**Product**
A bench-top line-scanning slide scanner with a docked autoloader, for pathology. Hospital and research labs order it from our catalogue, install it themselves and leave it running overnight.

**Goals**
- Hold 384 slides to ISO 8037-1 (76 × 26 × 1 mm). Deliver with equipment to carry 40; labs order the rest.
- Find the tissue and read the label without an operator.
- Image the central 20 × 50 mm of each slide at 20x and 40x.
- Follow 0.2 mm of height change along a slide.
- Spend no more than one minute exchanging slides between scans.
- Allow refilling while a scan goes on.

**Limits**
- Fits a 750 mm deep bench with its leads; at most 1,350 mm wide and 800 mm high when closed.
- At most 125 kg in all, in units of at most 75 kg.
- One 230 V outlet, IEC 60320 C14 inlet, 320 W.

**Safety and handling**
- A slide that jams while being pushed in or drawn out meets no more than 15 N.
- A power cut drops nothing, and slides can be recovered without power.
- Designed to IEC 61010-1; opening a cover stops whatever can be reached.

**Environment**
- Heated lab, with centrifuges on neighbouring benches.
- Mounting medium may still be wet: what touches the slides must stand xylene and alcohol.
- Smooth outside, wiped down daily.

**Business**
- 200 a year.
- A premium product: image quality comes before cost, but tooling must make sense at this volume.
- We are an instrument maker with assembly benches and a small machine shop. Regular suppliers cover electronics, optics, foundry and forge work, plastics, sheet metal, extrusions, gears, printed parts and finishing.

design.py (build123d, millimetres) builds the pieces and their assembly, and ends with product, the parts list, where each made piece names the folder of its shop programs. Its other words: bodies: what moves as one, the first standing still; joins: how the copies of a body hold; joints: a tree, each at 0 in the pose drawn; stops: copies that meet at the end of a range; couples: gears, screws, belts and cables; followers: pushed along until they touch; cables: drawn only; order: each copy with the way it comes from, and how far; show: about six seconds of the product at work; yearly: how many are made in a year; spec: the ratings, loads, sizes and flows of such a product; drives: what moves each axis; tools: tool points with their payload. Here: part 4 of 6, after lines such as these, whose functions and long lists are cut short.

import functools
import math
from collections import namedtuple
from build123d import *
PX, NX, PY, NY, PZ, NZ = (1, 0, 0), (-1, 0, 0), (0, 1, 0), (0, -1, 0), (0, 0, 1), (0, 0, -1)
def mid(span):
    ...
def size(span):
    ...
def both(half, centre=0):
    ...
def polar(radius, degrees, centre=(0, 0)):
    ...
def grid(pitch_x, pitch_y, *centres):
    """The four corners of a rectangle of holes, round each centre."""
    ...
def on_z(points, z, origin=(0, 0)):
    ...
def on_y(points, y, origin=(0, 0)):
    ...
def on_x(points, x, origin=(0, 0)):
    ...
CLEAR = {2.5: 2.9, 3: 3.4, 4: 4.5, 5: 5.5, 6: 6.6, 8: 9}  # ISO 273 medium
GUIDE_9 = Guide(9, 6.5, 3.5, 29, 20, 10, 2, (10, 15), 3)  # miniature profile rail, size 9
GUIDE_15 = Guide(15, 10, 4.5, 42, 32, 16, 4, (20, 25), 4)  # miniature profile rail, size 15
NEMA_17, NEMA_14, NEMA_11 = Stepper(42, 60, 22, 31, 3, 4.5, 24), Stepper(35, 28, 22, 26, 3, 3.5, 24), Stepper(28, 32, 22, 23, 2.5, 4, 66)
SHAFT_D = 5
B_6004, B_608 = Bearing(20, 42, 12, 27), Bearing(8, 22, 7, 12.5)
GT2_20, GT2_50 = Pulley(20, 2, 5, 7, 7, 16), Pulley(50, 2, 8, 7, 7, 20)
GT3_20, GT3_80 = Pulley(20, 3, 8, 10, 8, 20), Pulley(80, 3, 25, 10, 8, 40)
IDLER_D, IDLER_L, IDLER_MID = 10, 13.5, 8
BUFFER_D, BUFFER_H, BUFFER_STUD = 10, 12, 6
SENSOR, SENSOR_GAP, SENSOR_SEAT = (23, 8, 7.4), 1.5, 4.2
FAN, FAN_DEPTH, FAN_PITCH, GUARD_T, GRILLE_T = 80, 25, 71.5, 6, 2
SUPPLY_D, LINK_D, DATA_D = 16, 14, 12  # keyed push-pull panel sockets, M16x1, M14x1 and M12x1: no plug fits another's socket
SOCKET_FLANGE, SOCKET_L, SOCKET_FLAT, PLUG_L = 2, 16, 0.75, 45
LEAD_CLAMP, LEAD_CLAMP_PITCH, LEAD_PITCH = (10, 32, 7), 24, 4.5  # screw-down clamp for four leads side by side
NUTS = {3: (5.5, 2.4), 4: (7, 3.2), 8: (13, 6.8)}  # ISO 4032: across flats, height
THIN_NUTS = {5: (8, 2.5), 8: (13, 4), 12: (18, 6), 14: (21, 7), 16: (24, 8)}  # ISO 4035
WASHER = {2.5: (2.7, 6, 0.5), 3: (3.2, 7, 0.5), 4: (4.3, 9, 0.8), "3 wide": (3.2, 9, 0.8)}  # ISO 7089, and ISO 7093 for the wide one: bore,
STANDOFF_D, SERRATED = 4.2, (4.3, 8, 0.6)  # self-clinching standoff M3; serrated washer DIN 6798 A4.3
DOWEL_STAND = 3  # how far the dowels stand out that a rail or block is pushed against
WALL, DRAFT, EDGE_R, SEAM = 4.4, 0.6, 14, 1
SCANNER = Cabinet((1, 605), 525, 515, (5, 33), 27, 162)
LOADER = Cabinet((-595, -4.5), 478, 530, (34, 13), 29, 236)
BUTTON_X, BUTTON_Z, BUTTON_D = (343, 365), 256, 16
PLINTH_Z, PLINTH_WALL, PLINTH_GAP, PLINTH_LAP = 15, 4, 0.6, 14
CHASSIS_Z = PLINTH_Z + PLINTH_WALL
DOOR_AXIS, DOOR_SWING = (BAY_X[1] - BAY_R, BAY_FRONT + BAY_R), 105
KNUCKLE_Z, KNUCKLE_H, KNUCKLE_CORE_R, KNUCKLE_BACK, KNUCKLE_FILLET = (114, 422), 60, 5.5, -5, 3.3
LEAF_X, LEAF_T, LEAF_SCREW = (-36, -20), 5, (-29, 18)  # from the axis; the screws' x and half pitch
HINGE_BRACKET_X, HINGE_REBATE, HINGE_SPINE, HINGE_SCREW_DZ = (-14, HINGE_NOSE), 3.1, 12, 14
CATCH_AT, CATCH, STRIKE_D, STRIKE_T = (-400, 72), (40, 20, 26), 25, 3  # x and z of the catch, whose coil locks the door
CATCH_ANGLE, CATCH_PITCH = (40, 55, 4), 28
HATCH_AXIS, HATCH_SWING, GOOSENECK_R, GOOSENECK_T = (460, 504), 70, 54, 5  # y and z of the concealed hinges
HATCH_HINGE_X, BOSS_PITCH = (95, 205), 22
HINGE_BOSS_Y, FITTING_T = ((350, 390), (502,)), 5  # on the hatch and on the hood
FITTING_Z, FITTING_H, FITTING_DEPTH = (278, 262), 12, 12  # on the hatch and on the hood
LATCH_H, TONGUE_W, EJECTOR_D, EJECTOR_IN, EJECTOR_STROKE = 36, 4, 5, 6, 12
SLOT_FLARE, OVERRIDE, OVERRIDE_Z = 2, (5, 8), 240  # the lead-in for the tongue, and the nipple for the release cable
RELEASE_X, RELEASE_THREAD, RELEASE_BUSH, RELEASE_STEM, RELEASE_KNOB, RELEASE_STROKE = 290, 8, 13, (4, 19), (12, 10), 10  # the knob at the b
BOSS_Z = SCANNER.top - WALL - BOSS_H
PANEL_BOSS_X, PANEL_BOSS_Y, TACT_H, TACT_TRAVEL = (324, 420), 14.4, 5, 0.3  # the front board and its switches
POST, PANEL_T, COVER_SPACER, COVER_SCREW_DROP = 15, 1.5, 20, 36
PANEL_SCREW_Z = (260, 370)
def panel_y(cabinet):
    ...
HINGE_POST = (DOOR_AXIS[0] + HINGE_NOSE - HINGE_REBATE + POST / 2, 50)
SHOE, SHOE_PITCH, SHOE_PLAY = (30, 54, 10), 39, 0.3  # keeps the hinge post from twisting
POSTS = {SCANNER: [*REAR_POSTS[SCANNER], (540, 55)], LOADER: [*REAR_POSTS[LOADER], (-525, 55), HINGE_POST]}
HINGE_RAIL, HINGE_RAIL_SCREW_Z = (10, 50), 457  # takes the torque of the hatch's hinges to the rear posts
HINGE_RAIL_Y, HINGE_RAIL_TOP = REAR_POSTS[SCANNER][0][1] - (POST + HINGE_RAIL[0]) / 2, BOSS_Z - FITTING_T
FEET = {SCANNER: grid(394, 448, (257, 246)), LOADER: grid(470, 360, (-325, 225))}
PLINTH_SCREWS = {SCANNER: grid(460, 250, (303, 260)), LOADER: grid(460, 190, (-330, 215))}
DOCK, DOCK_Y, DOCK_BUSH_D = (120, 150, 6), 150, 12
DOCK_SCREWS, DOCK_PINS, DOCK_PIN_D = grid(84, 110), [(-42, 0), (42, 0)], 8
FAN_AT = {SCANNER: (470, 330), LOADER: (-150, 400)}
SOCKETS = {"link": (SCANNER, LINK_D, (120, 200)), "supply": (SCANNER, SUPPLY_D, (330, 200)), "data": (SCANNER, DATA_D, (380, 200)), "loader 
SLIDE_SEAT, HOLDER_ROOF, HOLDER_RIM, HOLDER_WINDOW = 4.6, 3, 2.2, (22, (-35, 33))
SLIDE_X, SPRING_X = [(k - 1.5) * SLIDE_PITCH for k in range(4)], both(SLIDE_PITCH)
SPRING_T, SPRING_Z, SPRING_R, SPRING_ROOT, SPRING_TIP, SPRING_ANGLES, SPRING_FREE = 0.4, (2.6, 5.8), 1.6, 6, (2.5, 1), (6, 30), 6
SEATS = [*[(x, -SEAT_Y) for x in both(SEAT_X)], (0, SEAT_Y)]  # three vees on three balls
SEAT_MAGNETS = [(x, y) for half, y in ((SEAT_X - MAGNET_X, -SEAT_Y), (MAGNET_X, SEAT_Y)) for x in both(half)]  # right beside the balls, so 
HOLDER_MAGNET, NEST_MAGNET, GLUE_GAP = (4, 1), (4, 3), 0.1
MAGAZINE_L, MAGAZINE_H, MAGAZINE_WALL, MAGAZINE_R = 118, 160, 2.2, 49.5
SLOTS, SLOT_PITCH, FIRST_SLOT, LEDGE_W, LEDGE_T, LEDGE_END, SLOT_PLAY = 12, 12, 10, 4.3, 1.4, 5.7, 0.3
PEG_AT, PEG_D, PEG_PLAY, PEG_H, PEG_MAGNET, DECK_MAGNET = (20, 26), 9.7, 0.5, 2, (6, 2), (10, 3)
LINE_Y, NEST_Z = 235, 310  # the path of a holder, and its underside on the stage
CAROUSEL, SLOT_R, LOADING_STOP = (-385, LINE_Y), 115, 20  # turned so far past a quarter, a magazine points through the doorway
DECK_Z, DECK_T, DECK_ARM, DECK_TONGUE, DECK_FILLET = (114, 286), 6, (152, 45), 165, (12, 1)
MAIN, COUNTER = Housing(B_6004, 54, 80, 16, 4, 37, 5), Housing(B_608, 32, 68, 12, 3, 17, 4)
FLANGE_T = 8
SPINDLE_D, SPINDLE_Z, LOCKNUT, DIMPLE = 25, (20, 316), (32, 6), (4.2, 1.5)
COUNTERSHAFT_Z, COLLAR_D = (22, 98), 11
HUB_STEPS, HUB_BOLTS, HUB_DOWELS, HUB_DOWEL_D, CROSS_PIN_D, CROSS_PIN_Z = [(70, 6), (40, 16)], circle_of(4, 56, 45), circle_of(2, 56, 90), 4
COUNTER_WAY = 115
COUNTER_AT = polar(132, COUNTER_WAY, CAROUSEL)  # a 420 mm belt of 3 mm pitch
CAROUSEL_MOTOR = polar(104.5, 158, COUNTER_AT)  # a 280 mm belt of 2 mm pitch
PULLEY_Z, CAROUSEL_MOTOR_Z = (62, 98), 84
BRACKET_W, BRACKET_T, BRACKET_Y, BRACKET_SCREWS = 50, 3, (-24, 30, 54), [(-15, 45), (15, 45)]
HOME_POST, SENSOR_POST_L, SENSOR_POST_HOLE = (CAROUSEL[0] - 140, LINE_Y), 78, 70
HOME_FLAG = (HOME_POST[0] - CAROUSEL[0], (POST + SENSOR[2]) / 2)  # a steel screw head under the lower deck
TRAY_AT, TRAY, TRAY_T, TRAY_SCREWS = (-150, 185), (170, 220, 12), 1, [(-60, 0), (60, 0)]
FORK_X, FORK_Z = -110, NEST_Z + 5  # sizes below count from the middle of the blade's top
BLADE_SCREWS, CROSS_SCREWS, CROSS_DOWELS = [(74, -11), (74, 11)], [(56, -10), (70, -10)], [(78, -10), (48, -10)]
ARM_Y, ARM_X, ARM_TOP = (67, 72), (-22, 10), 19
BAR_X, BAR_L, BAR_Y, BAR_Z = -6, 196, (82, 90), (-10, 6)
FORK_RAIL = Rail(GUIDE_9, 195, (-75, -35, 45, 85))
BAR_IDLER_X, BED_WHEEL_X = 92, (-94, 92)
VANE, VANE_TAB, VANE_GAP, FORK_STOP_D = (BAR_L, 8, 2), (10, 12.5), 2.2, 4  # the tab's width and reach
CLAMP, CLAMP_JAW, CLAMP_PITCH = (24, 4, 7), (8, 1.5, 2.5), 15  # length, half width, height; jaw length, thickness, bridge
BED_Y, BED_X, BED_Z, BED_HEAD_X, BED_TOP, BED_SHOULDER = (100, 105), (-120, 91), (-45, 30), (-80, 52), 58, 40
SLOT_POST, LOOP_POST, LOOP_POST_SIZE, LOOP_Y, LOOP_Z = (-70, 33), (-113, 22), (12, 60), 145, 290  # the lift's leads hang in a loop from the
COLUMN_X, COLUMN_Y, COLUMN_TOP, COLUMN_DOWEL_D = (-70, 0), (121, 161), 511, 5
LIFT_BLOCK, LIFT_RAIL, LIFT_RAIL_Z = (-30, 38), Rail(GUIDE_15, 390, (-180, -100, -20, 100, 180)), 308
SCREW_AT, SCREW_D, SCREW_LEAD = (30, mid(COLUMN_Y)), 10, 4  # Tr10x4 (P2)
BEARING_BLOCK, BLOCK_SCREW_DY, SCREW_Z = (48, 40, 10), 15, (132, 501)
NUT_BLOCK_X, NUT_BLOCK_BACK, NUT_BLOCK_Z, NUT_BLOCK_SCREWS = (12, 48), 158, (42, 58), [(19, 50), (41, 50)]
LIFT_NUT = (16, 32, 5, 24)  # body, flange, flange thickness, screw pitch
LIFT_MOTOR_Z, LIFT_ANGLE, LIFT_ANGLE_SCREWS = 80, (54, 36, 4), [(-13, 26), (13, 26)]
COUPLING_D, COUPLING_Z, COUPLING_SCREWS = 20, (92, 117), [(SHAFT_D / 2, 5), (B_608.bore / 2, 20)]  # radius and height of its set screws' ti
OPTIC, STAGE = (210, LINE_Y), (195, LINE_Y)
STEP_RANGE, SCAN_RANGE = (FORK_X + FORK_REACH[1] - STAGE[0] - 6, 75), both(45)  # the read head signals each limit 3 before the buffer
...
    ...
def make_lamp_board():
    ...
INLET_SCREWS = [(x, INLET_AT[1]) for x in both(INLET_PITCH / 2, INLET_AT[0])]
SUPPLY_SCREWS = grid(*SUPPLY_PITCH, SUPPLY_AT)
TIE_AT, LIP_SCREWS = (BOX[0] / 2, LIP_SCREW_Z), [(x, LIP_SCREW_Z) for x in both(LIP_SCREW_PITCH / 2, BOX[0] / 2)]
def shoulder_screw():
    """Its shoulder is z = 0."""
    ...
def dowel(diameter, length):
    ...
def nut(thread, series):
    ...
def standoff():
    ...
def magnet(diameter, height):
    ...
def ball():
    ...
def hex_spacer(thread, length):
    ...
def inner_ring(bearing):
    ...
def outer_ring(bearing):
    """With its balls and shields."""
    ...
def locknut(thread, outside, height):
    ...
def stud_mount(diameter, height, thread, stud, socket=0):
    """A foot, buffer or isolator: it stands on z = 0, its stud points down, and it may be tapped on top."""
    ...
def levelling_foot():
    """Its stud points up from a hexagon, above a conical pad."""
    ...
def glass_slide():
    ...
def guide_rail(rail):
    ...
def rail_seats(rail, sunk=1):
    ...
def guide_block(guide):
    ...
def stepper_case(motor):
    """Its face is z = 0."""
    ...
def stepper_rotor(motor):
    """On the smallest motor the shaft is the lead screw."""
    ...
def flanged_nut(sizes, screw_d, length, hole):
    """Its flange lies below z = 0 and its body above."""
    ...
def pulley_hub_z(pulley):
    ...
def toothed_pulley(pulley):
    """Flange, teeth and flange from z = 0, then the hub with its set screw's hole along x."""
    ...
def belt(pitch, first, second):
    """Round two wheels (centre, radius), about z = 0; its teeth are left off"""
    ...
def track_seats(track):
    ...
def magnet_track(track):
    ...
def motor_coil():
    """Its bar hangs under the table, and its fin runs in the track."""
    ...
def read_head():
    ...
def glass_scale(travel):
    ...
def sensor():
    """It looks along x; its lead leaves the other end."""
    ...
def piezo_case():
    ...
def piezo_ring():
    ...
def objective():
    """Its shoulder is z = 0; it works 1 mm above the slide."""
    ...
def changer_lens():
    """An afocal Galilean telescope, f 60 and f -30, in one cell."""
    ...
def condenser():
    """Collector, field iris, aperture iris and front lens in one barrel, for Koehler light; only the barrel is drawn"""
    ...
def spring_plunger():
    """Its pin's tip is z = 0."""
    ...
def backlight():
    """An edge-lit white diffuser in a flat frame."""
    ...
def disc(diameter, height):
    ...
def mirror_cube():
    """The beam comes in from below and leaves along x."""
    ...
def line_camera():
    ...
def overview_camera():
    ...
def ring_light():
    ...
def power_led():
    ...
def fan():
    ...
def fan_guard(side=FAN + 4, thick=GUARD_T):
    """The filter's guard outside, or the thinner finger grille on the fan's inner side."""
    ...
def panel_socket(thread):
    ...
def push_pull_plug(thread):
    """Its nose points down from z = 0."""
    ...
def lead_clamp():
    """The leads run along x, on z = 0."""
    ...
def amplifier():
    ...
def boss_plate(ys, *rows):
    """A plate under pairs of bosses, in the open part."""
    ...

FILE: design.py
def edge_plate(side):
    """A plate on a pair of bosses at the hatch's front edge, in the open part; y = 0 is their face."""
    block(both(BOSS_PITCH / 2 + 6), (0, FITTING_T), both(FITTING_H / 2, FITTING_Z[side]))
    holes([(x, 0, FITTING_Z[side]) for x in both(BOSS_PITCH / 2)], PY, 3.8, FITTING_T)


def reed_housing(side):
    """The magnet on the hatch (0), or the switch on the hood (1)."""
    with BuildPart() as housing:
        edge_plate(side)
    return housing.part


LATCH_TOP = FITTING_Z[1] + FITTING_H / 2
EJECTOR_Z = (FITTING_Z[1] - 2 * EJECTOR_STROKE - 2, FITTING_Z[1])


def hatch_latch():
    """Its pawl holds the keeper's tongue until the drives stand still; then its sprung ejector lifts the hatch's edge for a finger. The release cable draws the pawl too."""
    with BuildPart() as case:
        edge_plate(1)
        block(both(FITTING_H / 2), (0, FITTING_DEPTH), (LATCH_TOP - LATCH_H - 2, LATCH_TOP))
        block(both(BOSS_PITCH / 2 + 6), (0, FITTING_DEPTH), (LATCH_TOP - LATCH_H - 2, LATCH_TOP - FITTING_H - 2))
        block(both(TONGUE_W / 2 + 1), (0, FITTING_DEPTH), (FITTING_Z[1], LATCH_TOP), CUT)
        with BuildSketch(Plane.XZ):
            mouth = TONGUE_W / 2 + 1 + SLOT_FLARE
            Polygon((-mouth, LATCH_TOP), (0, LATCH_TOP - 1.5 * mouth), (mouth, LATCH_TOP), align=None)
        extrude(amount=-FITTING_DEPTH, mode=CUT)
        rods([(BOSS_PITCH / 2 + 6, EJECTOR_IN, OVERRIDE_Z)], PX, *OVERRIDE)
        holes([(0, EJECTOR_IN, EJECTOR_Z[0])], PZ, EJECTOR_D + 0.06, size(EJECTOR_Z))
        holes([(0, EJECTOR_IN, EJECTOR_Z[0])], PZ, EJECTOR_D + 2.06, EJECTOR_STROKE + 2)
    return case.part


def latch_ejector():
    with BuildPart() as pin:
        rods([(0, EJECTOR_IN, EJECTOR_Z[0])], PZ, EJECTOR_D, size(EJECTOR_Z))
        rods([(0, EJECTOR_IN, EJECTOR_Z[0])], PZ, EJECTOR_D + 2, 2)
    return pin.part


def release_bush():
    """It is screwed into the hinge rail from behind; the cable's sheath leaves its other end."""
    with BuildPart() as bush:
        rod(RELEASE_THREAD, (-HINGE_RAIL[0], 0))
        hexagon(RELEASE_BUSH, (0, RELEASE_BUSH))
        rod(RELEASE_STEM[0] + 0.06, (0, RELEASE_BUSH), CUT)
        rod(RELEASE_STEM[0] + 1.56, (-2, RELEASE_STROKE), CUT)
    return bush.part


def release_knob():
    (stem, reach), (head, length) = RELEASE_STEM, RELEASE_KNOB
    with BuildPart() as knob:
        rod(stem + 1.5, (-2, 0))
        rod(stem, (0, reach + length / 2))
        rod(head, (reach + length / 2, reach + length))
    return knob.part


def latch_keeper():
    with BuildPart() as keeper:
        edge_plate(0)
        block(both(TONGUE_W / 2), (2, FITTING_DEPTH), (FITTING_Z[1], FITTING_Z[0] + FITTING_H / 2))
    return keeper.part


def hood_connector():
    """Both halves, mated: the hood's leads part here, just under the open hatch."""
    with BuildPart() as connector:
        edge_plate(1)
        block(both(FITTING_H / 2), (0, FITTING_DEPTH), (LATCH_TOP - LATCH_H, LATCH_TOP))
    return connector.part


def hatch_hinge_body():
    """Its nose stops the arm when the hatch is wide open."""
    (y, z), half = HATCH_AXIS, BOSS_PITCH / 2 + 6
    with BuildPart() as body:
        boss_plate((y, HINGE_BOSS_Y[1][0] + 5), *HINGE_BOSS_Y[1])
        holes([(x, HINGE_RAIL_Y, BOSS_Z) for x in both(BOSS_PITCH / 2)], NZ, CLEAR[4], FITTING_T)
        rods([(-half, y, z)], PX, 10, 2 * half)
        block(both(half), (y - 25, y), (z - GOOSENECK_T, z + 6))
        block(both(6.05), both(6, y), both(8, z), CUT)
        block(both(6.05), (y - 25, y), (z - 8, z + GOOSENECK_T / 2), CUT)
        rods([(-7, *HATCH_AXIS)], PX, 5, 14)
    return body.part


def hatch_hinge_arm():
    """A gooseneck, which reaches round the hood's edge."""
    spoke = 180 + HATCH_SWING
    with BuildPart() as arm:
        with BuildSketch(Plane.YZ):
            with BuildLine(mode=Mode.PRIVATE) as neck:
                CenterArc(HATCH_AXIS, GOOSENECK_R, 183, spoke - 183)
            trace(neck.wire(), GOOSENECK_T)
            with Locations(Pos(*HATCH_AXIS) * Rot(0, 0, spoke)):
                Rectangle(GOOSENECK_R + GOOSENECK_T / 2, GOOSENECK_T, align=(Align.MIN, Align.CENTER))
                Circle(5)
                Circle(2.53, mode=CUT)
        extrude(amount=6, both=True)
        boss_plate((HINGE_BOSS_Y[0][0] - 5, HATCH_AXIS[0] - GOOSENECK_R + 1), *HINGE_BOSS_Y[0])
    return arm.part


# ================================================================ places
def at(points, way=PZ, along=None, frame=Location()):
    return [frame * facing(point, way, along) for point in points]


def upright(x, y, z):
    """For a plate that is drawn lying: its back is at y."""
    return facing((x, y, z), NY, PX)


QUARTER, OVER = Rot(0, 0, 90), Rot(180, 0, 0)
BASE, OPTICS, AXIS = Pos(*OPTIC, BASE_Z[1]), Pos(*OPTIC, OPTICS_Z), Pos(*OPTIC, 0)
STEP, SCAN, NEST = Pos(*STAGE, STEP_TABLE_Z), Pos(*STAGE, SCAN_TABLE_Z), Pos(*STAGE, NEST_Z - NEST_FLOOR)
STEP_TOP, FOCUS, CHANGER = STEP * Pos(0, 0, STEP_TABLE_T), AXIS * Pos(FOCUS_X, 0, FOCUS_Z), OPTICS * Pos(CHANGER_X, 0, -GUIDE_9.height)
FORK, COLUMN = Pos(FORK_X, LINE_Y, FORK_Z), Pos(FORK_X, LINE_Y, 0)
SUPPLY_BOX = Pos(*BOX_AT, LOADER.top + BOX_FOOT_H) * Rot(0, 0, BOX_TURN)
BEAM_Z = OPTICS_T + CUBE / 2

STEP_RAILS = at([(STEP_RAIL_X, y, 0) for y in STEP_RAIL_Y], frame=BASE)
SCAN_RAIL_AT, SHORT_RAIL_PLACE = [STEP_TOP * Pos(*p) * QUARTER for p in ((SCAN_BLOCKS[0][0], 0), SHORT_RAIL_AT)]
STEP_TRACK_AT, SCAN_TRACK_AT = BASE * Pos(STEP_MID, STEP_COIL[1]), STEP_TOP * Pos(*SCAN_COIL) * QUARTER
FOCUS_RAIL_AT = AXIS * facing((BRIDGE_X, 0, FOCUS_RAIL_Z), NX, PZ)
CHANGER_RAIL_AT = OPTICS * Pos(CHANGER_X / 2, CHANGER_RAIL_Y) * OVER
LIFT_RAIL_AT = COLUMN * facing((LIFT_BLOCK[0], COLUMN_Y[0], LIFT_RAIL_Z), NY, PZ)
FORK_RAILS = [FORK * facing((BAR_X, y, mid(BAR_Z)), way, along) for y, way, along in zip(BAR_Y, (NY, PY), (PX, NX))]
BAR_IDLERS = at([(x, mid(BAR_Y), BAR_Z[1]) for x in both(BAR_IDLER_X, BAR_X)], frame=FORK)
IDLER_SPACER_AT = FORK * upright(BED_IDLER[0], BED_Y[0], BED_IDLER[1])
BED_IDLER_AT = IDLER_SPACER_AT * Pos(0, 0, length_of(IDLER_SPACER[0]))
CLAMPS = [FORK * facing(*place) for place in (((BAR_X, ARM_Y[1], BAR_BELT_Z), PY, PX), ((BAR_X, mid(BAR_Y), BAR_Z[0]), NZ, NX), ((BAR_X, BED_Y[0], BAR_BELT_Z), NY, NX))]  # on arm, bar and bed: their mouths face up, forward and up
CLAMP_SEATS = [(x, 0, CLAMP[2] - 3) for x in both(CLAMP_PITCH / 2)]

CAROUSEL_MOTOR_AT = facing((*CAROUSEL_MOTOR, CAROUSEL_MOTOR_Z), NZ, PY)
LIFT_MOTOR_AT = facing((*LIFT_SCREW_AT, LIFT_MOTOR_Z), PZ, PY)
FORK_MOTOR_AT = FORK * facing((FORK_MOTOR[0], BED_Y[1], FORK_MOTOR[1]), NY, PZ)
FOCUS_MOTOR_AT = OPTICS * facing((*FOCUS_SCREW, OPTICS_T), NZ, NY)
CHANGER_MOTOR_AT = OPTICS * facing((CHANGER_MOTOR_X, *CHANGER_SCREW), PX, PY)
PULLEYS = {
    "motor": (GT2_20, Pos(*CAROUSEL_MOTOR, PULLEY_Z[0])),
    "countershaft": (GT2_50, Pos(*COUNTER_AT, PULLEY_Z[0])),
    "pinion": (GT3_20, Pos(*COUNTER_AT, PULLEY_Z[1]) * OVER),
    "spindle": (GT3_80, Pos(*CAROUSEL, PULLEY_Z[1]) * OVER),
    "fork": (GT2_20, FORK * facing((FORK_MOTOR[0], mid(BAR_Y) - GT2_20.face / 2 - 1, FORK_MOTOR[1]), PY, NZ)),
}
SPINDLE_BEARINGS, COUNTER_BEARINGS = [[Pos(*c, LOADER.floor + z) for z in (0, h.bearing.width + h.spacer)] for h, c in ((MAIN, CAROUSEL), (COUNTER, COUNTER_AT))]
BEARING_BLOCKS = [Pos(*LIFT_SCREW_AT, SCREW_Z[0] - BEARING_BLOCK[2]), Pos(*LIFT_SCREW_AT, SCREW_Z[1] + BEARING_BLOCK[2]) * OVER]
LIFT_BEARINGS = [p * Pos(0, 0, BEARING_BLOCK[2] - B_608.width) for p in BEARING_BLOCKS]
HUBS = [Pos(*CAROUSEL, z + DECK_T) for z in DECK_Z]
MAGAZINES = [hub * Rot(0, 0, 90 * k) * Pos(MAGAZINE_R, 0) for hub in HUBS for k in range(4)]
FILLED_SLOT = 5
HOLDERS = [*[m * Pos(SLOT_R - MAGAZINE_R, 0, FIRST_SLOT + FILLED_SLOT * SLOT_PITCH) for m in MAGAZINES], FORK, Pos(*STAGE, NEST_Z)]

STOP_BLOCKS_AT = [*[BASE * Pos(*p) * Rot(0, 0, turn) for p, turn in zip(STOP_BLOCKS, (0, 180))], STEP * Pos(*STRIKER_AT) * OVER]
LEAD_CLAMPS = [  # both ends of the stage's loop, the scan coil's lead, both ends of the lift's loop
    BASE * Pos(*LOOP_CLAMP), STEP * Pos(LOOP_ANGLE_X, LOOP_CLAMP[1], LOOP_ANGLE[0]), STEP_TOP * Pos(*SCAN_CLAMP) * QUARTER,
    COLUMN * facing((COLUMN_X[0], LOOP_Y, LOOP_Z), NX, PZ), FORK * facing((LOOP_POST[0] - LOOP_POST_SIZE[0] / 2, LOOP_Y, LOOP_POST[1]), NX, PZ),
]
HOME_POST_AT, SLOT_POST_AT = Pos(*HOME_POST, LOADER.floor), FORK * upright(SLOT_POST[0], BED_Y[0], SLOT_POST[1])
SENSORS = {
    "home": [HOME_POST_AT * facing((0, POST / 2, SENSOR_POST_HOLE), PY, PZ)],
    "lift": at(on_y(LIFT_SENSORS, COLUMN_Y[0]), NY, PX, COLUMN),
    "fork": at(on_y([FORK_SENSOR], BED_Y[0] - BOARD_SPACER), NY, NZ, FORK),
    "slot": [SLOT_POST_AT * facing((0, -POST / 2, SENSOR_POST_HOLE), NY, NX)],
    "focus": at(on_x([FOCUS_SENSOR], BRIDGE_X), NX, NY, AXIS),
    "changer": at(on_z(CHANGER_SENSORS, 0), NZ, NY, OPTICS),
}
KNUCKLES = [Pos(*DOOR_AXIS, z) for z in KNUCKLE_Z]
RELEASE_AT = facing((RELEASE_X, HINGE_RAIL_Y + HINGE_RAIL[0] / 2, HINGE_RAIL_SCREW_Z), PY, PX)
FRONT_BOARD_AT = upright(mid(PANEL_BOSS_X), PANEL_BOSS_Y + BOARD_T, BUTTON_Z)
FANS = [facing((FAN_AT[c][0], panel_y(c), FAN_AT[c][1]), PY, PX) for c in (SCANNER, LOADER)]
PANEL_SOCKETS = {name: facing((x, panel_y(cabinet), z), PY, PX) for name, (cabinet, _, (x, z)) in SOCKETS.items()}
LINKS = [PANEL_SOCKETS["link"], PANEL_SOCKETS["loader link"]]  # the data socket is left for the computer's lead
NUT_SIDE, PLUG_SIDE = Pos(0, 0, -PANEL_T) * OVER, Pos(0, 0, SOCKET_FLANGE)
INLET, GLAND = [SUPPLY_BOX * facing((x, BOX[1], z), PY, NX) for x, z in (INLET_AT, GLAND_AT)]


def board_place(k):
    cabinet, _, (x, y) = BOARDS[k]
    return upright(x, panel_y(SCANNER) - BOARD_SPACER, y) if cabinet is SCANNER else Pos(x, y, LOADER.floor + BOARD_SPACER)


def on_each(places, points, way=PZ):
    return [seat for place in places for seat in at(points, way, frame=place)]


def motor_seats(place, motor, grip):
    return at(on_z(motor_holes(motor), grip), frame=place)


def pulley_seat(name, reach=5):
    pulley, place = PULLEYS[name]
    return at([(pulley.bore / 2 + reach, 0, pulley_hub_z(pulley))], PX, frame=place)


def clamp_seats(first, last):
    return on_each(LEAD_CLAMPS[first - 1 : last], on_z(clamp_screws((0, 0)), LEAD_CLAMP[2]))


def stop_seats(places):
    return on_each(places, on_z(stop_screws((0, 0)), STOP_BLOCK[2] - STOP_SINK))


def sensor_seats(name):
    return on_each(SENSORS[name], [(0, 0, SENSOR_SEAT)])


# ================================================================ screws and dowels: for each job its screw, the body that it rides on, and its seats
# Screws and nuts on whatever turns or slides go in with medium thread locker.
FIXINGS = {
    "scanner plinth": ("Button screw M4x10", "frame", at(on_z(PLINTH_SCREWS[SCANNER], PLINTH_Z), NZ)),
    "loader plinth": ("Button screw M4x12", "frame", at(on_z(PLINTH_SCREWS[LOADER], PLINTH_Z), NZ)),
    "scanner dock": ("Cap screw M6x16", "frame", at(on_z(docked(SCANNER, DOCK_SCREWS), PLINTH_Z - DOCK[2]), NZ)),
    "loader dock": ("Cap screw M6x20", "frame", at(on_z(docked(LOADER, DOCK_SCREWS), LOADER.floor))),
    "pillars": ("Cap screw M8x20", "frame", at(on_z(PILLAR_AT, CHASSIS_Z), NZ)),
    "scanner posts": ("Cap screw M5x20", "frame", at(on_z(POSTS[SCANNER], CHASSIS_Z), NZ)),
    "loader posts": ("Cap screw M5x20", "frame", at(on_z([*POSTS[LOADER], HOME_POST], CHASSIS_Z), NZ)),
    "post shoe": ("Cap screw M5x16", "frame", at(on_z(SHOE_SCREWS, LOADER.floor + SHOE[2]))),
    "scanner panel": ("Button screw M4x10", "frame", at(on_y(panel_screws(SCANNER, PANEL_SCREW_Z), panel_y(SCANNER)), PY)),
    "loader panel": ("Button screw M4x10", "frame", at(on_y(panel_screws(LOADER, PANEL_SCREW_Z), panel_y(LOADER)), PY)),
    "hood": ("Button screw M4x10", "frame", at(cover_screws(SCANNER), PY)),
    "shell": ("Button screw M4x10", "frame", at(cover_screws(LOADER), PY)),
    "scanner fan": ("Button screw M4x40", "frame", on_each(FANS[:1], on_z(grid(FAN_PITCH, FAN_PITCH), GUARD_T))),
    "loader fan": ("Button screw M4x40", "frame", on_each(FANS[1:], on_z(grid(FAN_PITCH, FAN_PITCH), GUARD_T))),
    "scanner boards": ("Button screw M3x6", "frame", at(on_y(board_posts(SCANNER), panel_y(SCANNER) - BOARD_SPACER - BOARD_T), NY)),
    "loader board": ("Button screw M3x6", "frame", at(on_z(board_posts(LOADER), LOADER.floor + BOARD_SPACER + BOARD_T))),

    "amplifiers": ("Button screw M4x8", "frame", at(on_z(AMPLIFIER_SCREWS, SCANNER.floor + 2))),
    # base and stage
    "isolators": ("Cap screw M8x55", "frame", at(on_z(PILLARS, 0), frame=BASE)),
    "led": ("Button screw M3x6", "frame", at(on_z(LED_SCREWS, LAMP_Z + SINK_SPIGOT + BOARD_T), frame=AXIS)),
    "condenser mount": ("Cap screw M3x16", "frame", at(on_z(LAMP_BOLTS, LAMP_STEPS[1][1]), frame=BASE)),
    "heat sink": ("Set screw M3x6", "frame", at([(SINK_STEPS[1][0] / 2 + 6, 0, LAMP_Z + SINK_SPIGOT / 2)], PX, frame=AXIS)),
    "centring ring": ("Button screw M3x16", "frame", at(on_z(CENTRING_BOLTS, CENTRING_RING[2]), frame=BASE)),
    **{f"centring at {a} degrees": ("Set screw M4x10", "frame", at([(*polar(LAMP_STEPS[1][0] / 2 + 10, a), CENTRING_RING[2] / 2)], radial(a), frame=BASE)) for a in CENTRING_SCREWS},
    "backlight": ("Button screw M3x16", "frame", at(on_z(BACKLIGHT_SCREWS, BACKLIGHT[2]), frame=BASE)),
    "step rails": ("Cap screw M3x12", "frame", on_each(STEP_RAILS, rail_seats(STEP_RAIL))),
    "step track": ("Cap screw M3x16", "frame", on_each([STEP_TRACK_AT], track_seats(STEP_TRACK))),
    "stop blocks": ("Cap screw M4x16", "frame", stop_seats(STOP_BLOCKS_AT[:2])),
    "striker": ("Cap screw M4x16", "step", stop_seats(STOP_BLOCKS_AT[2:])),
    "base clamp": ("Button screw M3x12", "frame", clamp_seats(1, 1)),
    "loop bracket": ("Cap screw M3x10", "step", at(on_y(LOOP_ANGLE_SCREWS, STEP_TABLE_Y[1] + LOOP_ANGLE[2]), PY, frame=STEP)),
    "table clamps": ("Button screw M3x12", "step", clamp_seats(2, 3)),
    "step table": ("Cap screw M3x10", "step", at(on_z(STEP_BLOCK_SCREWS + STEP_UNIT_SCREWS[:2], STEP_TABLE_T - TABLE_SINK), frame=STEP)),
    "step head": ("Cap screw M3x10", "step", at(on_z(STEP_UNIT_SCREWS[2:], STEP_TABLE_T - TABLE_SINK), frame=STEP)),
    "scan head": ("Cap screw M3x14", "step", at(on_z(SCAN_HEAD_SCREWS, 0), NZ, frame=STEP)),
    "scan rails": ("Cap screw M3x12", "step", on_each([SCAN_RAIL_AT], rail_seats(SCAN_RAIL)) + on_each([SHORT_RAIL_PLACE], rail_seats(SHORT_RAIL))),
    "scan track": ("Cap screw M3x16", "step", on_each([SCAN_TRACK_AT], track_seats(SCAN_TRACK))),
    "scan table": ("Cap screw M3x8", "scan", at(on_z(SCAN_TABLE_SCREWS, SCAN_TABLE_T - TABLE_SINK), frame=SCAN)),
    "nest": ("Cap screw M5x10", "scan", at(on_z(NEST_POSTS, NEST_T - NEST_SINK), frame=NEST)),
    # bridge and optics
    "bridge": ("Cap screw M6x60", "frame", at(on_z(BRIDGE_FEET, BASE_Z[0]), NZ, frame=AXIS)),
    "focus rail": ("Cap screw M3x10", "frame", on_each([FOCUS_RAIL_AT], rail_seats(FOCUS_RAIL))),
    "focus stop": ("Cap screw M4x30", "frame", at(on_x([FOCUS_STOP_SCREW], FOCUS_X), NX, frame=AXIS)),
    "focus sensor": ("Cap screw M3x10", "frame", sensor_seats("focus")),
    "focus nut": ("Cap screw M2.5x12", "focus", at([(FOCUS_SCREW[0] - FOCUS_X, y, FOCUS_H[1] - FOCUS_LUG[2]) for y in both(SMALL_NUT[3] / 2, FOCUS_SCREW[1])], NZ, frame=FOCUS)),
    "focus slide": ("Cap screw M3x8", "focus", at(on_x(FOCUS_BLOCK_SCREWS, TABLE_SINK), NX, frame=FOCUS)),
    "piezo": ("Cap screw M3x25", "focus", at(on_x(PIEZO_SCREWS, 4 - PIEZO[0]), NX, frame=FOCUS)),
    "optics deck": ("Cap screw M5x20", "frame", at(on_z(OPTICS_SCREWS, OPTICS_T), frame=OPTICS)),
    "focus motor": ("Cap screw M2.5x14", "frame", motor_seats(FOCUS_MOTOR_AT, NEMA_11, OPTICS_T)),
    "changer rail": ("Cap screw M3x8", "frame", on_each([CHANGER_RAIL_AT], rail_seats(CHANGER_RAIL))),
    "changer sensors": ("Cap screw M3x10", "frame", sensor_seats("changer")),
    "changer nut": ("Cap screw M2.5x12", "changer", at([(CHANGER_LUG[0] - CHANGER_HALF, y, CHANGER_NUT_Z) for y in both(SMALL_NUT[3] / 2, CHANGER_SCREW[0])], PX, frame=CHANGER)),
    "changer slide": ("Cap screw M3x8", "changer", at(on_z(CHANGER_BLOCK_SCREWS, -CHANGER_T), NZ, frame=CHANGER)),
    "changer motor": ("Cap screw M2.5x6", "frame", motor_seats(CHANGER_MOTOR_AT, NEMA_11, CHANGER_ANGLE[2])),
    "changer bracket": ("Cap screw M3x14", "frame", at(on_z(CHANGER_ANGLE_SCREWS, OPTICS_T), frame=OPTICS)),
    "mirror cube": ("Cap screw M3x50", "frame", at(on_z(grid(CUBE_PITCH, CUBE_PITCH), OPTICS_T + CUBE), frame=OPTICS)),
    "line camera": ("Cap screw M3x14", "frame", at(on_x(grid(*CAMERA_PITCH), CAMERA_X, (0, BEAM_Z)), NX, frame=OPTICS)),
    "camera bracket": ("Cap screw M4x16", "frame", at(on_z(CAMERA_FOOT_SCREWS, 0), NZ, frame=OPTICS)),
    "overview camera": ("Cap screw M3x14", "frame", at(on_z(OVERVIEW_SCREWS, 0), NZ, frame=OPTICS)),
    "ring light": ("Cap screw M3x20", "frame", at(on_z(RING_SCREWS, -RING_LIGHT[2]), NZ, frame=OPTICS)),
    # carousel
    "spindle housing": ("Cap screw M5x16", "frame", at(on_z(MAIN_SCREWS, LOADER.floor + FLANGE_T))),
    "countershaft housing": ("Cap screw M4x16", "frame", at(on_z(COUNTER_SCREWS, LOADER.floor + FLANGE_T))),
    "carousel motor": ("Cap screw M3x6", "frame", motor_seats(CAROUSEL_MOTOR_AT, NEMA_17, BRACKET_T)),
    "carousel bracket": ("Cap screw M4x10", "frame", at(on_z(MOTOR_BRACKET_AT, LOADER.floor + BRACKET_T))),
    "motor pulley": ("Set screw M4x5", "carousel rotor", pulley_seat("motor")),
    "countershaft pulleys": ("Set screw M4x5", "countershaft", pulley_seat("countershaft") + pulley_seat("pinion")),
    "spindle pulley": ("Set screw M4x8", "carousel", pulley_seat("spindle", 8 - DIMPLE[1])),
    "lower deck": ("Cap screw M5x12", "carousel", on_each(HUBS[:1], on_z(HUB_BOLTS, HUB_STEPS[0][1]))),
    "upper deck": ("Cap screw M5x12", "carousel", on_each(HUBS[1:], on_z(HUB_BOLTS, HUB_STEPS[0][1]))),
    "home flag": ("Button screw M4x5", "carousel", at(on_z([HOME_FLAG], DECK_Z[0], CAROUSEL), NZ)),
    "home sensor": ("Cap screw M3x10", "frame", sensor_seats("home")),
    "debris tray": ("Button screw M4x8", "frame", at(on_z(TRAY_FEET, LOADER.floor + TRAY_T))),
    # lift and fork
    "column": ("Cap screw M6x25", "frame", at(on_z(COLUMN_AT, CHASSIS_Z), NZ)),
    "lift rail": ("Cap screw M3x10", "frame", on_each([LIFT_RAIL_AT], rail_seats(LIFT_RAIL))),
    "lift sensors": ("Cap screw M3x10", "frame", sensor_seats("lift")),
    "column clamp": ("Button screw M3x12", "frame", clamp_seats(4, 4)),
    "lift motor": ("Cap screw M3x8", "frame", motor_seats(LIFT_MOTOR_AT, NEMA_17, LIFT_ANGLE[2])),
    "lift bracket": ("Cap screw M4x10", "frame", at(on_x(ANGLE_SCREWS, LIFT_ANGLE[2]), PX, frame=COLUMN)),
    "bearing blocks": ("Cap screw M4x55", "frame", at(on_x(BLOCK_SCREWS, BEARING_BLOCK[0]), PX, frame=COLUMN)),
    "coupling": ("Set screw M4x5", "lift rotor", at([(r + 5, 0, z) for r, z in COUPLING_SCREWS], PX, frame=Pos(*LIFT_SCREW_AT, COUPLING_Z[0]))),
    "lift nut": ("Cap screw M3x12", "lift", at(on_z(NUT_SCREWS, NUT_BLOCK_Z[0] - LIFT_NUT[2]), NZ, frame=FORK)),
    "lift block": ("Cap screw M3x8", "lift", at(on_y(LIFT_BLOCK_SCREWS, BED_Y[0]), NY, frame=FORK)),
    "nut block": ("Cap screw M4x12", "lift", at(on_y(NUT_BLOCK_SCREWS, BED_Y[0]), NY, frame=FORK)),
    "fork motor": ("Cap screw M3x8", "lift", motor_seats(FORK_MOTOR_AT, NEMA_14, size(BED_Y))),
    "fork pulley": ("Set screw M4x5", "fork rotor", pulley_seat("fork")),
    "bed idler": ("Cap screw M3x25", "lift", on_each([BED_IDLER_AT], [(0, 0, IDLER_L)])),
    "bed clamp": ("Cap screw M3x8", "lift", on_each(CLAMPS[2:], CLAMP_SEATS)),
    "fork sensor": ("Cap screw M3x8", "lift", sensor_seats("fork")),
    "bed block": ("Cap screw M3x8", "lift", at(on_y(FORK_BLOCK_SCREWS, BED_Y[1]), PY, frame=FORK)),
    "slot post": ("Cap screw M5x12", "lift", at(on_y([SLOT_POST], BED_Y[1]), PY, frame=FORK)),
    "slot sensor": ("Cap screw M3x10", "lift", sensor_seats("slot")),
    "loop post": ("Cap screw M5x12", "lift", at(on_y([LOOP_POST], BED_Y[0]), NY, frame=FORK)),
    "post clamp": ("Button screw M3x12", "lift", clamp_seats(5, 5)),
    "front fork rail": ("Cap screw M3x8", "fork bar", on_each(FORK_RAILS[:1], rail_seats(FORK_RAIL))),
    "rear fork rail": ("Cap screw M3x8", "fork bar", on_each(FORK_RAILS[1:], rail_seats(FORK_RAIL))),
    "sliding idler": ("Cap screw M3x35", "fork bar", on_each(BAR_IDLERS[:1], [(0, 0, IDLER_L + VANE[2])])),
    "fixed idler": ("Button screw M3x20", "fork bar", on_each(BAR_IDLERS[1:], [(0, 0, IDLER_L + VANE[2])])),
    "bar clamp": ("Cap screw M3x8", "fork bar", on_each(CLAMPS[1:2], CLAMP_SEATS)),
    "arm clamp": ("Cap screw M3x8", "fork", on_each(CLAMPS[:1], CLAMP_SEATS)),
    "cross bar": ("Cap screw M3x10", "fork", at(on_y(CROSS_SCREWS, ARM_Y[1]), PY, frame=FORK)),
    "blade": ("Button screw M3x8", "fork", at(on_z(BLADE_SCREWS, 0), frame=FORK)),
    "fork arm": ("Cap screw M3x8", "fork", at(on_y(FORK_BLOCK_SCREWS, ARM_Y[0]), NY, frame=FORK)),
    # door, hatch and front
    "hinge brackets": ("Cap screw M4x25", "frame", at([(DOOR_AXIS[0] + HINGE_BRACKET_X[0], HINGE_POST[1], z) for z in HINGE_SCREW_Z], NX)),
    "hinge blocks": ("Tapping screw 3.5x13", "door", at(ahead(LEAF_BOSSES, PY, LEAF_T), PY)),
    "strike": ("Tapping screw 3.5x9.5", "door", at(ahead(STRIKE_BOSS, PY, STRIKE_T), PY)),
    "catch": ("Cap screw M3x8", "frame", at([(x, CATCH_Y + CATCH_ANGLE[2], CATCH_AT[1]) for x in both(CATCH_PITCH / 2, CATCH_AT[0])], PY)),
    "catch bracket": ("Cap screw M4x12", "frame", at(on_z(CATCH_FEET, LOADER.floor + CATCH_ANGLE[2]))),
    "hatch hinges": ("Cap screw M4x12", "frame", at(on_z(HATCH_HINGE_SCREWS, BOSS_Z))),
    "hinge rail": ("Button screw M4x25", "frame", at(on_y(panel_screws(SCANNER, [HINGE_RAIL_SCREW_Z]), panel_y(SCANNER) - PANEL_T), PY)),
    "hood fittings": ("Tapping screw 3.5x13", "frame", at(ahead(roof_bosses(1), NZ, FITTING_T), NZ)),
    "hatch fittings": ("Tapping screw 3.5x13", "hatch", at(ahead(roof_bosses(0), NZ, FITTING_T), NZ)),
    "hood edge": ("Tapping screw 3.5x13", "frame", at(ahead(edge_bosses(1), PY, FITTING_T), PY)),
    "hatch edge": ("Tapping screw 3.5x13", "hatch", at(ahead(edge_bosses(0), PY, FITTING_T), PY)),
    "front board": ("Tapping screw 3.5x9.5", "frame", at(ahead(PANEL_BOSSES, PY, BOARD_T), PY)),
    # supply box
    "power supply": ("Button screw M4x5", "frame", at(on_z(SUPPLY_SCREWS, BOX_T), NZ, frame=SUPPLY_BOX)),
    "inlet": ("Button screw M3x8", "frame", at(on_y(INLET_SCREWS, BOX[1] + 3), PY, frame=SUPPLY_BOX)),
    "cord guard": ("Button screw M3x8", "frame", at(on_y(CORD_GUARD_SCREWS, BOX[1] + CORD_GUARD_T), PY, frame=SUPPLY_BOX)),
    "back lip": ("Button screw M4x10", "frame", at(on_y([TIE_AT, *LIP_SCREWS], BOX[1] + BOX_T), PY, frame=SUPPLY_BOX)),
    "cover bond": ("Button screw M4x6", "frame", at(on_z([BOX_BOND], -SERRATED[2]), NZ, frame=SUPPLY_BOX)),
    "box feet": ("Button screw M4x10", "frame", at(on_z(BOX_FEET, -BOX_FOOT_WEB), NZ, frame=SUPPLY_BOX)),
    # dowels, each by its pressed end
    "step rail dowels": ("Dowel pin 3x8", "frame", at(on_z(STEP_RAIL_DOWELS, DOWEL_STAND - 8), frame=BASE)),
    "step block dowels": ("Dowel pin 3x8", "step", at(on_z(STEP_BLOCK_DOWELS, 8 - DOWEL_STAND), NZ, frame=STEP)),
    "scan rail dowels": ("Dowel pin 3x8", "step", at(on_z(SCAN_RAIL_DOWELS, DOWEL_STAND - 8), frame=STEP_TOP)),
    "scan block dowels": ("Dowel pin 3x8", "scan", at(on_z(SCAN_BLOCK_DOWELS, 8 - DOWEL_STAND), NZ, frame=SCAN)),
    "bridge dowels": ("Dowel pin 5x16", "frame", at(on_z(BRIDGE_DOWELS, 8), NZ, frame=BASE)),
    "optics dowels": ("Dowel pin 4x12", "frame", at(on_z(OPTICS_DOWELS, -6), frame=OPTICS)),
    "focus rail dowels": ("Dowel pin 3x8", "frame", at(on_x(FOCUS_RAIL_DOWELS, BRIDGE_X + 8 - DOWEL_STAND), NX, frame=AXIS)),
    "focus block dowels": ("Dowel pin 3x8", "focus", at(on_x(FOCUS_BLOCK_DOWELS, FOCUS_T + DOWEL_STAND - 8), PX, frame=FOCUS)),
    "piezo dowels": ("Dowel pin 3x8", "focus", at(on_x(PIEZO_DOWELS, 8 - DOWEL_STAND), NX, frame=FOCUS)),
    "cube dowels": ("Dowel pin 3x8", "frame", at(on_z(CUBE_DOWELS, OPTICS_T + DOWEL_STAND - 8), frame=OPTICS)),
    "lower deck dowels": ("Dowel pin 4x12", "carousel", on_each(HUBS[:1], on_z(HUB_DOWELS, -DECK_T))),
    "upper deck dowels": ("Dowel pin 4x12", "carousel", on_each(HUBS[1:], on_z(HUB_DOWELS, -DECK_T))),
    "column dowels": ("Dowel pin 5x16", "frame", at(on_z(COLUMN_DOWELS_AT, LOADER.floor + 8), NZ)),
    "lift rail dowels": ("Dowel pin 3x8", "frame", at(on_y(LIFT_RAIL_DOWELS, COLUMN_Y[0] + 8 - DOWEL_STAND), NY, frame=COLUMN)),
    "lift block dowels": ("Dowel pin 3x8", "lift", at(on_y(LIFT_BLOCK_DOWELS, BED_Y[0]), PY, frame=FORK)),
    "bed dowels": ("Dowel pin 3x8", "lift", at(on_y(FORK_BLOCK_DOWELS, BED_Y[1]), NY, frame=FORK)),
    "fork stops": ("Dowel pin 4x12", "lift", at(on_y(FORK_STOPS, BED_Y[1]), NY, frame=FORK)),
    "arm dowels": ("Dowel pin 3x8", "fork", at(on_y(FORK_BLOCK_DOWELS, ARM_Y[0]), PY, frame=FORK)),
    "cross bar dowels": ("Dowel pin 3x10", "fork", at(on_y(CROSS_DOWELS, ARM_Y[1]), NY, frame=FORK)),
}
DOWELLED = {
    "Optical base-1": ["step rail dowels"], "Step table-1": ["step block dowels", "scan rail dowels"], "Scan table-1": ["scan block dowels"], "Bridge-1": ["bridge dowels", "optics dowels", "focus rail dowels"],
    "Focus slide-1": ["focus block dowels", "piezo dowels"],
    "Optics deck-1": ["cube dowels"], "Deck-1": ["lower deck dowels"], "Deck-2": ["upper deck dowels"], "Lift column-1": ["column dowels", "lift rail dowels"],
    "Fork bed-1": ["lift block dowels", "bed dowels", "fork stops"], "Fork arm-1": ["arm dowels", "cross bar dowels"],
}
WASHED = {"focus motor": 2.5, "bed block": 3, "fork arm": 3, "carousel bracket": 4, "countershaft housing": 4, "condenser mount": "3 wide"}  # jobs with a washer, and its size


def seats(name):
    return [seat * Pos(0, 0, WASHER[WASHED[job]][2] if job in WASHED else 0) for job, (kind, _, places) in FIXINGS.items() if kind == name for seat in places]


def washed(thread):
    """Job and seat of each washer of a size."""
    return [(job, seat) for job in WASHED if WASHED[job] == thread for seat in FIXINGS[job][2]]


def wheel(name):
    pulley, place = PULLEYS[name]
    return (place.position.X, place.position.Y), outside_r(pulley)


if __name__ == "__main__":
    post, loader_post, magazine, holder, slide, probe = make_scanner_post(), make_loader_post(), make_magazine(), make_holder(), glass_slide(), sensor()
    long_block, short_block, buffer = guide_block(GUIDE_15), guide_block(GUIDE_9), stud_mount(BUFFER_D, BUFFER_H, 4, BUFFER_STUD)
    spring, stop_block = make_slide_spring(), make_stop_block()
    small_nut = flanged_nut(SMALL_NUT, SHAFT_D, FOCUS_LUG[2], 2.5)
    assembly = Compound(children=[
        # frames
        Pos(0, 0, CHASSIS_Z) * make_scanner_chassis(),  # Scanner chassis-1
        Pos(0, 0, CHASSIS_Z) * make_loader_base(),  # Loader base-1
        Location() * make_scanner_plinth(),  # Scanner plinth-1
        Location() * make_loader_plinth(),  # Loader plinth-1
        *[Pos(*p) * levelling_foot() for p in FEET[SCANNER] + FEET[LOADER]],  # Foot
        *[Pos(*p, PLINTH_Z) * OVER * nut(8, THIN_NUTS) for p in FEET[SCANNER] + FEET[LOADER]],  # Foot nut
        *[Pos(*p, PLINTH_Z) * make_foot_bush() for p in FEET[SCANNER] + FEET[LOADER]],  # Foot bush
        Pos(0, DOCK_Y, PLINTH_Z - DOCK[2]) * make_dock_plate(),  # Dock plate-1
        *[Pos(x, DOCK_Y + y, PLINTH_Z - DOCK[2]) * dowel(DOCK_PIN_D, 16) for x, y in DOCK_PINS],  # Dock pin
        *[Pos(x, DOCK_Y + y, PLINTH_Z) * make_dock_bush() for x, y in DOCK_SCREWS],  # Dock bush
        *[Pos(*p, SCANNER.floor) * post for p in POSTS[SCANNER]],  # Scanner post
        *[Pos(*p, LOADER.floor) * Rot(0, 0, 90 * (p == HINGE_POST)) * loader_post for p in POSTS[LOADER]],  # Loader post
        Pos(*HINGE_POST, LOADER.floor) * make_post_shoe(),  # Post shoe-1

        upright(0, panel_y(SCANNER), 0) * make_scanner_rear_panel(),  # Scanner rear panel-1
        upright(0, panel_y(LOADER), 0) * make_loader_rear_panel(),  # Loader rear panel-1
        *[p * hex_spacer(4, COVER_SPACER) for p in at(ahead(cover_screws(SCANNER) + cover_screws(LOADER), NY, WALL + COVER_SPACER), PY, PX)],  # Cover spacer
        *[p * Pos(0, 0, -PANEL_T) * OVER * fan() for p in FANS],  # Fan
        *[p * fan_guard() for p in FANS],  # Fan filter
        *[p * Pos(0, 0, -PANEL_T - FAN_DEPTH) * OVER * fan_guard(FAN, GRILLE_T) for p in FANS],  # Fan grille
        *[p * nut(4, NUTS) for p in on_each(FANS, on_z(grid(FAN_PITCH, FAN_PITCH), -PANEL_T - FAN_DEPTH - GRILLE_T), NZ)],  # Fan nut
        *[p * panel_socket(LINK_D) for p in LINKS],  # Panel socket
        *[p * NUT_SIDE * nut(LINK_D, THIN_NUTS) for p in LINKS],  # Socket nut
        *[p * PLUG_SIDE * push_pull_plug(LINK_D) for p in LINKS],  # Plug
        PANEL_SOCKETS["supply"] * panel_socket(SUPPLY_D),  # Supply socket-1
        PANEL_SOCKETS["supply"] * NUT_SIDE * nut(SUPPLY_D, THIN_NUTS),  # Supply socket nut-1
        PANEL_SOCKETS["supply"] * PLUG_SIDE * push_pull_plug(SUPPLY_D),  # Supply plug-1
        PANEL_SOCKETS["data"] * panel_socket(DATA_D),  # Data socket-1
        PANEL_SOCKETS["data"] * NUT_SIDE * nut(DATA_D, THIN_NUTS),  # Data socket nut-1
        *[p * lead_clamp() for p in LEAD_CLAMPS],  # Lead clamp
        # boards
        *[p * standoff() for p in at(on_y(board_posts(SCANNER), panel_y(SCANNER)), NY)],  # Board standoff
        *[Pos(*p, LOADER.floor) * hex_spacer(3, BOARD_SPACER) for p in board_posts(LOADER)],  # Board spacer
        board_place(0) * make_motion_board(),  # Motion board-1
        *[board_place(k) * make_stepper_board() for k in (1, 3)],  # Stepper board
        board_place(2) * make_lamp_board(),  # Lamp board-1
        *[Pos(*p, SCANNER.floor) * QUARTER * amplifier() for p in AMPLIFIERS[:2]],  # Servo amplifier
        Pos(*AMPLIFIERS[2], SCANNER.floor) * QUARTER * amplifier(),  # Piezo amplifier-1
        # optical base and lamp
        *[Pos(*p, SCANNER.floor) * make_pillar() for p in PILLAR_AT],  # Pillar
        *[Pos(*p, BASE_Z[0] - ISOLATOR_H) * stud_mount(PILLAR_D, ISOLATOR_H, 8, 16, 9) for p in PILLAR_AT],  # Isolator
        BASE * make_optical_base(),  # Optical base-1
        AXIS * Pos(0, 0, LAMP_Z) * make_condenser_mount(),  # Condenser mount-1
        AXIS * Pos(0, 0, LAMP_TOP - CONDENSER_ENGAGED) * condenser(),  # Condenser-1
        AXIS * Pos(0, 0, LAMP_TOP) * locknut(CONDENSER_THREAD, *LOCK_RING),  # Condenser lock ring-1
        BASE * make_centring_ring(),  # Centring ring-1
        BASE * facing((LAMP_STEPS[1][0] / 2, 0, CENTRING_RING[2] / 2), PX) * spring_plunger(),  # Centring plunger-1
        BASE * Pos(OVERVIEW_X, 0) * backlight(),  # Backlight-1
        AXIS * Pos(0, 0, LAMP_Z - SINK_H) * make_heat_sink(),  # Heat sink-1
        AXIS * Pos(0, 0, LAMP_Z + SINK_SPIGOT) * power_led(),  # Lamp LED-1
        # stage
        *[p * guide_rail(STEP_RAIL) for p in STEP_RAILS],  # Step rail
        *[STEP * Pos(*p, -GUIDE_15.height) * long_block for p in STEP_BLOCKS],  # Step block
        STEP_TRACK_AT * magnet_track(STEP_TRACK),  # Step magnet track-1
        STEP * Pos(*STEP_COIL, -GUIDE_15.height) * motor_coil(),  # Step coil-1
        BASE * Pos(STEP_MID, STEP_HEAD[1]) * glass_scale(STEP_RANGE),  # Step scale-1
        STEP * Pos(*STEP_HEAD) * OVER * read_head(),  # Step read head-1
        *[p * stop_block for p in STOP_BLOCKS_AT],  # Stop block
        *[p * stud_mount(*STEP_BUFFER[:2], 4, BUFFER_STUD) for p in on_each(STOP_BLOCKS_AT[:2], [(STOP_BLOCK[0] / 2, 0, STEP_BUFFER[2])], PX)],  # Step buffer
        STEP * facing((LOOP_ANGLE_X, STEP_TABLE_Y[1], LOOP_ANGLE[0]), PY, NZ) * make_loop_bracket(),  # Loop bracket-1
        BASE * Pos(*LOCK_PARKED) * shoulder_screw(),  # Transport pin-1
        STEP * make_step_table(),  # Step table-1
        SCAN_RAIL_AT * guide_rail(SCAN_RAIL),  # Scan rail-1
        *[STEP_TOP * Pos(*p) * QUARTER * long_block for p in SCAN_BLOCKS[:2]],  # Scan block
        SHORT_RAIL_PLACE * guide_rail(SHORT_RAIL),  # Short scan rail-1
        SHORT_RAIL_PLACE * long_block,  # Short scan block-1
        SCAN_TRACK_AT * magnet_track(SCAN_TRACK),  # Scan magnet track-1
        SCAN_TRACK_AT * motor_coil(),  # Scan coil-1
        STEP_TOP * Pos(*SCAN_HEAD) * QUARTER * read_head(),  # Scan read head-1
        SCAN * Pos(*SCAN_HEAD, -SCALE_T) * QUARTER * glass_scale(SCAN_RANGE),  # Scan scale-1
        *[STEP_TOP * Pos(*p) * buffer for p in SCAN_BUFFERS],  # Scan buffer
        SCAN * make_scan_table(),  # Scan table-1
        *[NEST * Pos(*p, -NEST_POST_L) * hex_spacer(5, NEST_POST_L) for p in NEST_POSTS],  # Nest post
        *[SCAN * Pos(*p, SCAN_TABLE_T) * nut(5, THIN_NUTS) for p in NEST_POSTS],  # Nest locknut
        NEST * make_nest(),  # Nest-1
        *[NEST * Pos(*p, BALL_Z) * ball() for p in SEATS],  # Seat ball
        *[NEST * Pos(*p, LEDGE_TOP - NEST_MAGNET[1]) * magnet(*NEST_MAGNET) for p in SEAT_MAGNETS],  # Nest magnet
        # bridge and focus
        BASE * facing((BRIDGE_X, 0, 0), PX, PY) * make_bridge(),  # Bridge-1
        FOCUS_RAIL_AT * guide_rail(FOCUS_RAIL),  # Focus rail-1
        FOCUS_RAIL_AT * Pos(-mid(FOCUS_RANGE), 0) * long_block,  # Focus block-1
        AXIS * facing((BRIDGE_X, FOCUS_STOP_Y, FOCUS_STOP_Z), NX, PY) * make_focus_stop(),  # Focus stop-1
        SENSORS["focus"][0] * probe,  # Focus sensor-1
        FOCUS * make_focus_slide(),  # Focus slide-1
        AXIS * Pos(*FOCUS_SCREW, FOCUS_Z + FOCUS_H[1]) * OVER * small_nut,  # Focus nut-1
        FOCUS_MOTOR_AT * stepper_case(NEMA_11),  # Focus motor-1
        FOCUS_MOTOR_AT * stepper_rotor(NEMA_11),  # Focus screw-1
        AXIS * piezo_case(),  # Piezo positioner-1
        AXIS * piezo_ring(),  # Piezo ring-1
        AXIS * Pos(0, 0, SHOULDER_Z) * objective(),  # Objective-1
        # optics deck and changer
        OPTICS * make_optics_deck(),  # Optics deck-1
        CHANGER_RAIL_AT * guide_rail(CHANGER_RAIL),  # Changer rail-1
        CHANGER_RAIL_AT * Pos(CHANGER_X / 2, 0) * short_block,  # Changer block-1
        CHANGER * make_changer_slide(),  # Changer slide-1
        CHANGER * Pos(0, 0, -CHANGER_T) * changer_lens(),  # Changer lens-1
        CHANGER * facing((-CHANGER_HALF, CHANGER_SCREW[0], CHANGER_NUT_Z), PX, PZ) * small_nut,  # Changer nut-1
        OPTICS * facing((CHANGER_MOTOR_X + CHANGER_ANGLE[2], CHANGER_SCREW[0], 0), NZ, NX) * make_changer_motor_bracket(),  # Changer motor bracket-1
        CHANGER_MOTOR_AT * stepper_case(NEMA_11),  # Changer motor-1
        CHANGER_MOTOR_AT * stepper_rotor(NEMA_11),  # Changer screw-1
        *[p * probe for p in SENSORS["changer"]],  # Changer sensor
        OPTICS * Pos(0, 0, OPTICS_T) * mirror_cube(),  # Mirror cube-1
        OPTICS * facing((CUBE / 2 - TUBE_STEPS[0][1], 0, BEAM_Z), PX, PY) * make_lens_tube(),  # Lens tube-1
        OPTICS * facing((CUBE / 2 - TUBE_STEPS[0][1] + TUBE_BORES[0][1], 0, BEAM_Z), NX, PY) * disc(TUBE_BORES[0][0] - 0.1, 10),  # Tube lens-1
        OPTICS * facing((CAMERA_X, 0, BEAM_Z), PX, PY) * make_camera_bracket(),  # Camera bracket-1
        OPTICS * facing((CAMERA_X + CAMERA_BRACKET[0], 0, BEAM_Z), PX, PY) * line_camera(),  # Line camera-1
        OPTICS * Pos(OVERVIEW_X, 0, OPTICS_T) * overview_camera(),  # Overview camera-1
        OPTICS * Pos(OVERVIEW_X, 0, -RING_LIGHT[2]) * ring_light(),  # Ring light-1
        # carousel
        Pos(*CAROUSEL, LOADER.floor) * make_spindle_housing(),  # Spindle housing-1
        *[p * outer_ring(B_6004) for p in SPINDLE_BEARINGS],  # Spindle bearing
        *[p * inner_ring(B_6004) for p in SPINDLE_BEARINGS],  # Spindle bearing inner ring
        Pos(*CAROUSEL, LOADER.floor + B_6004.width) * make_spindle_spacer(),  # Spindle spacer-1
        Pos(*CAROUSEL, LOADER.floor + B_6004.width) * make_spindle_sleeve(),  # Spindle sleeve-1
        Pos(*CAROUSEL, SPINDLE_Z[0]) * make_spindle(),  # Spindle-1
        Pos(*CAROUSEL, LOADER.floor - LOCKNUT[1]) * locknut(B_6004.bore, *LOCKNUT),  # Spindle locknut-1
        Pos(*COUNTER_AT, LOADER.floor) * Rot(0, 0, COUNTER_WAY) * make_countershaft_housing(),  # Countershaft housing-1
        *[p * outer_ring(B_608) for p in COUNTER_BEARINGS],  # Countershaft bearing
        *[p * inner_ring(B_608) for p in COUNTER_BEARINGS],  # Countershaft bearing inner ring
        Pos(*COUNTER_AT, LOADER.floor + B_608.width) * make_countershaft_spacer(),  # Countershaft spacer-1
        Pos(*COUNTER_AT, LOADER.floor + B_608.width) * make_countershaft_sleeve(),  # Countershaft sleeve-1
        Pos(*COUNTER_AT, COUNTERSHAFT_Z[0]) * make_countershaft(),  # Countershaft-1
        Pos(*COUNTER_AT, LOADER.floor) * OVER * nut(8, THIN_NUTS),  # Countershaft nut-1
        Pos(*CAROUSEL_MOTOR, LOADER.floor) * make_carousel_motor_bracket(),  # Carousel motor bracket-1
        CAROUSEL_MOTOR_AT * stepper_case(NEMA_17),  # Carousel motor-1
        CAROUSEL_MOTOR_AT * stepper_rotor(NEMA_17),  # Carousel rotor-1
        PULLEYS["motor"][1] * toothed_pulley(GT2_20),  # Motor pulley-1
        PULLEYS["countershaft"][1] * toothed_pulley(GT2_50),  # Countershaft pulley-1
        PULLEYS["pinion"][1] * toothed_pulley(GT3_20),  # Pinion pulley-1
        PULLEYS["spindle"][1] * toothed_pulley(GT3_80),  # Spindle pulley-1
        Pos(0, 0, PULLEY_Z[0] + 1 + GT2_20.face / 2) * belt(2, wheel("motor"), wheel("countershaft")),  # Motor belt-1
        Pos(0, 0, PULLEY_Z[1] - 1 - GT3_20.face / 2) * belt(3, wheel("pinion"), wheel("spindle")),  # Spindle belt-1
        *[p * Pos(0, 0, -DECK_T) * make_deck() for p in HUBS],  # Deck
        *[p * make_hub() for p in HUBS],  # Hub
        *[p * dowel(CROSS_PIN_D, HUB_STEPS[1][0]) for p in on_each(HUBS, [(-HUB_STEPS[1][0] / 2, 0, CROSS_PIN_Z)], PX)],  # Cross pin
        *[p * magazine for p in MAGAZINES],  # Magazine
        *[p * Pos(*PEG_AT, -PEG_H) * magnet(*PEG_MAGNET) for p in MAGAZINES],  # Magazine magnet
        *[p * Pos(*PEG_AT, -PEG_H - DECK_MAGNET[1]) * magnet(*DECK_MAGNET) for p in MAGAZINES],  # Deck magnet
        *[p * holder for p in HOLDERS],  # Holder
        *[p * Pos(x, 0, SPRING_Z[0]) * spring for p in HOLDERS for x in SPRING_X],  # Slide spring
        *[p * Pos(*q) * magnet(*HOLDER_MAGNET) for p in HOLDERS for q in SEAT_MAGNETS],  # Holder magnet
        *[p * Pos(x, 0, SLIDE_SEAT) * slide for p in HOLDERS for x in SLIDES_AT],  # Slide
        *[p * make_sensor_post() for p in (HOME_POST_AT, SLOT_POST_AT)],  # Sensor post
        SENSORS["home"][0] * probe,  # Home sensor-1
        Pos(*TRAY_AT, LOADER.floor) * make_debris_tray(),  # Debris tray-1
        # lift
        COLUMN * Pos(0, 0, LOADER.floor) * make_lift_column(),  # Lift column-1
        LIFT_RAIL_AT * guide_rail(LIFT_RAIL),  # Lift rail-1
        LIFT_RAIL_AT * Pos(FORK_Z + LIFT_BLOCK[1] - LIFT_RAIL_Z, 0) * long_block,  # Lift block-1
        *[p * buffer for p in at(on_y(LIFT_BUFFERS, COLUMN_Y[0]), NY, frame=COLUMN)],  # Lift buffer
        *[p * probe for p in SENSORS["lift"]],  # Lift sensor
        COLUMN * Pos(0, SCREW_AT[1], LIFT_MOTOR_Z) * make_lift_motor_bracket(),  # Lift motor bracket-1
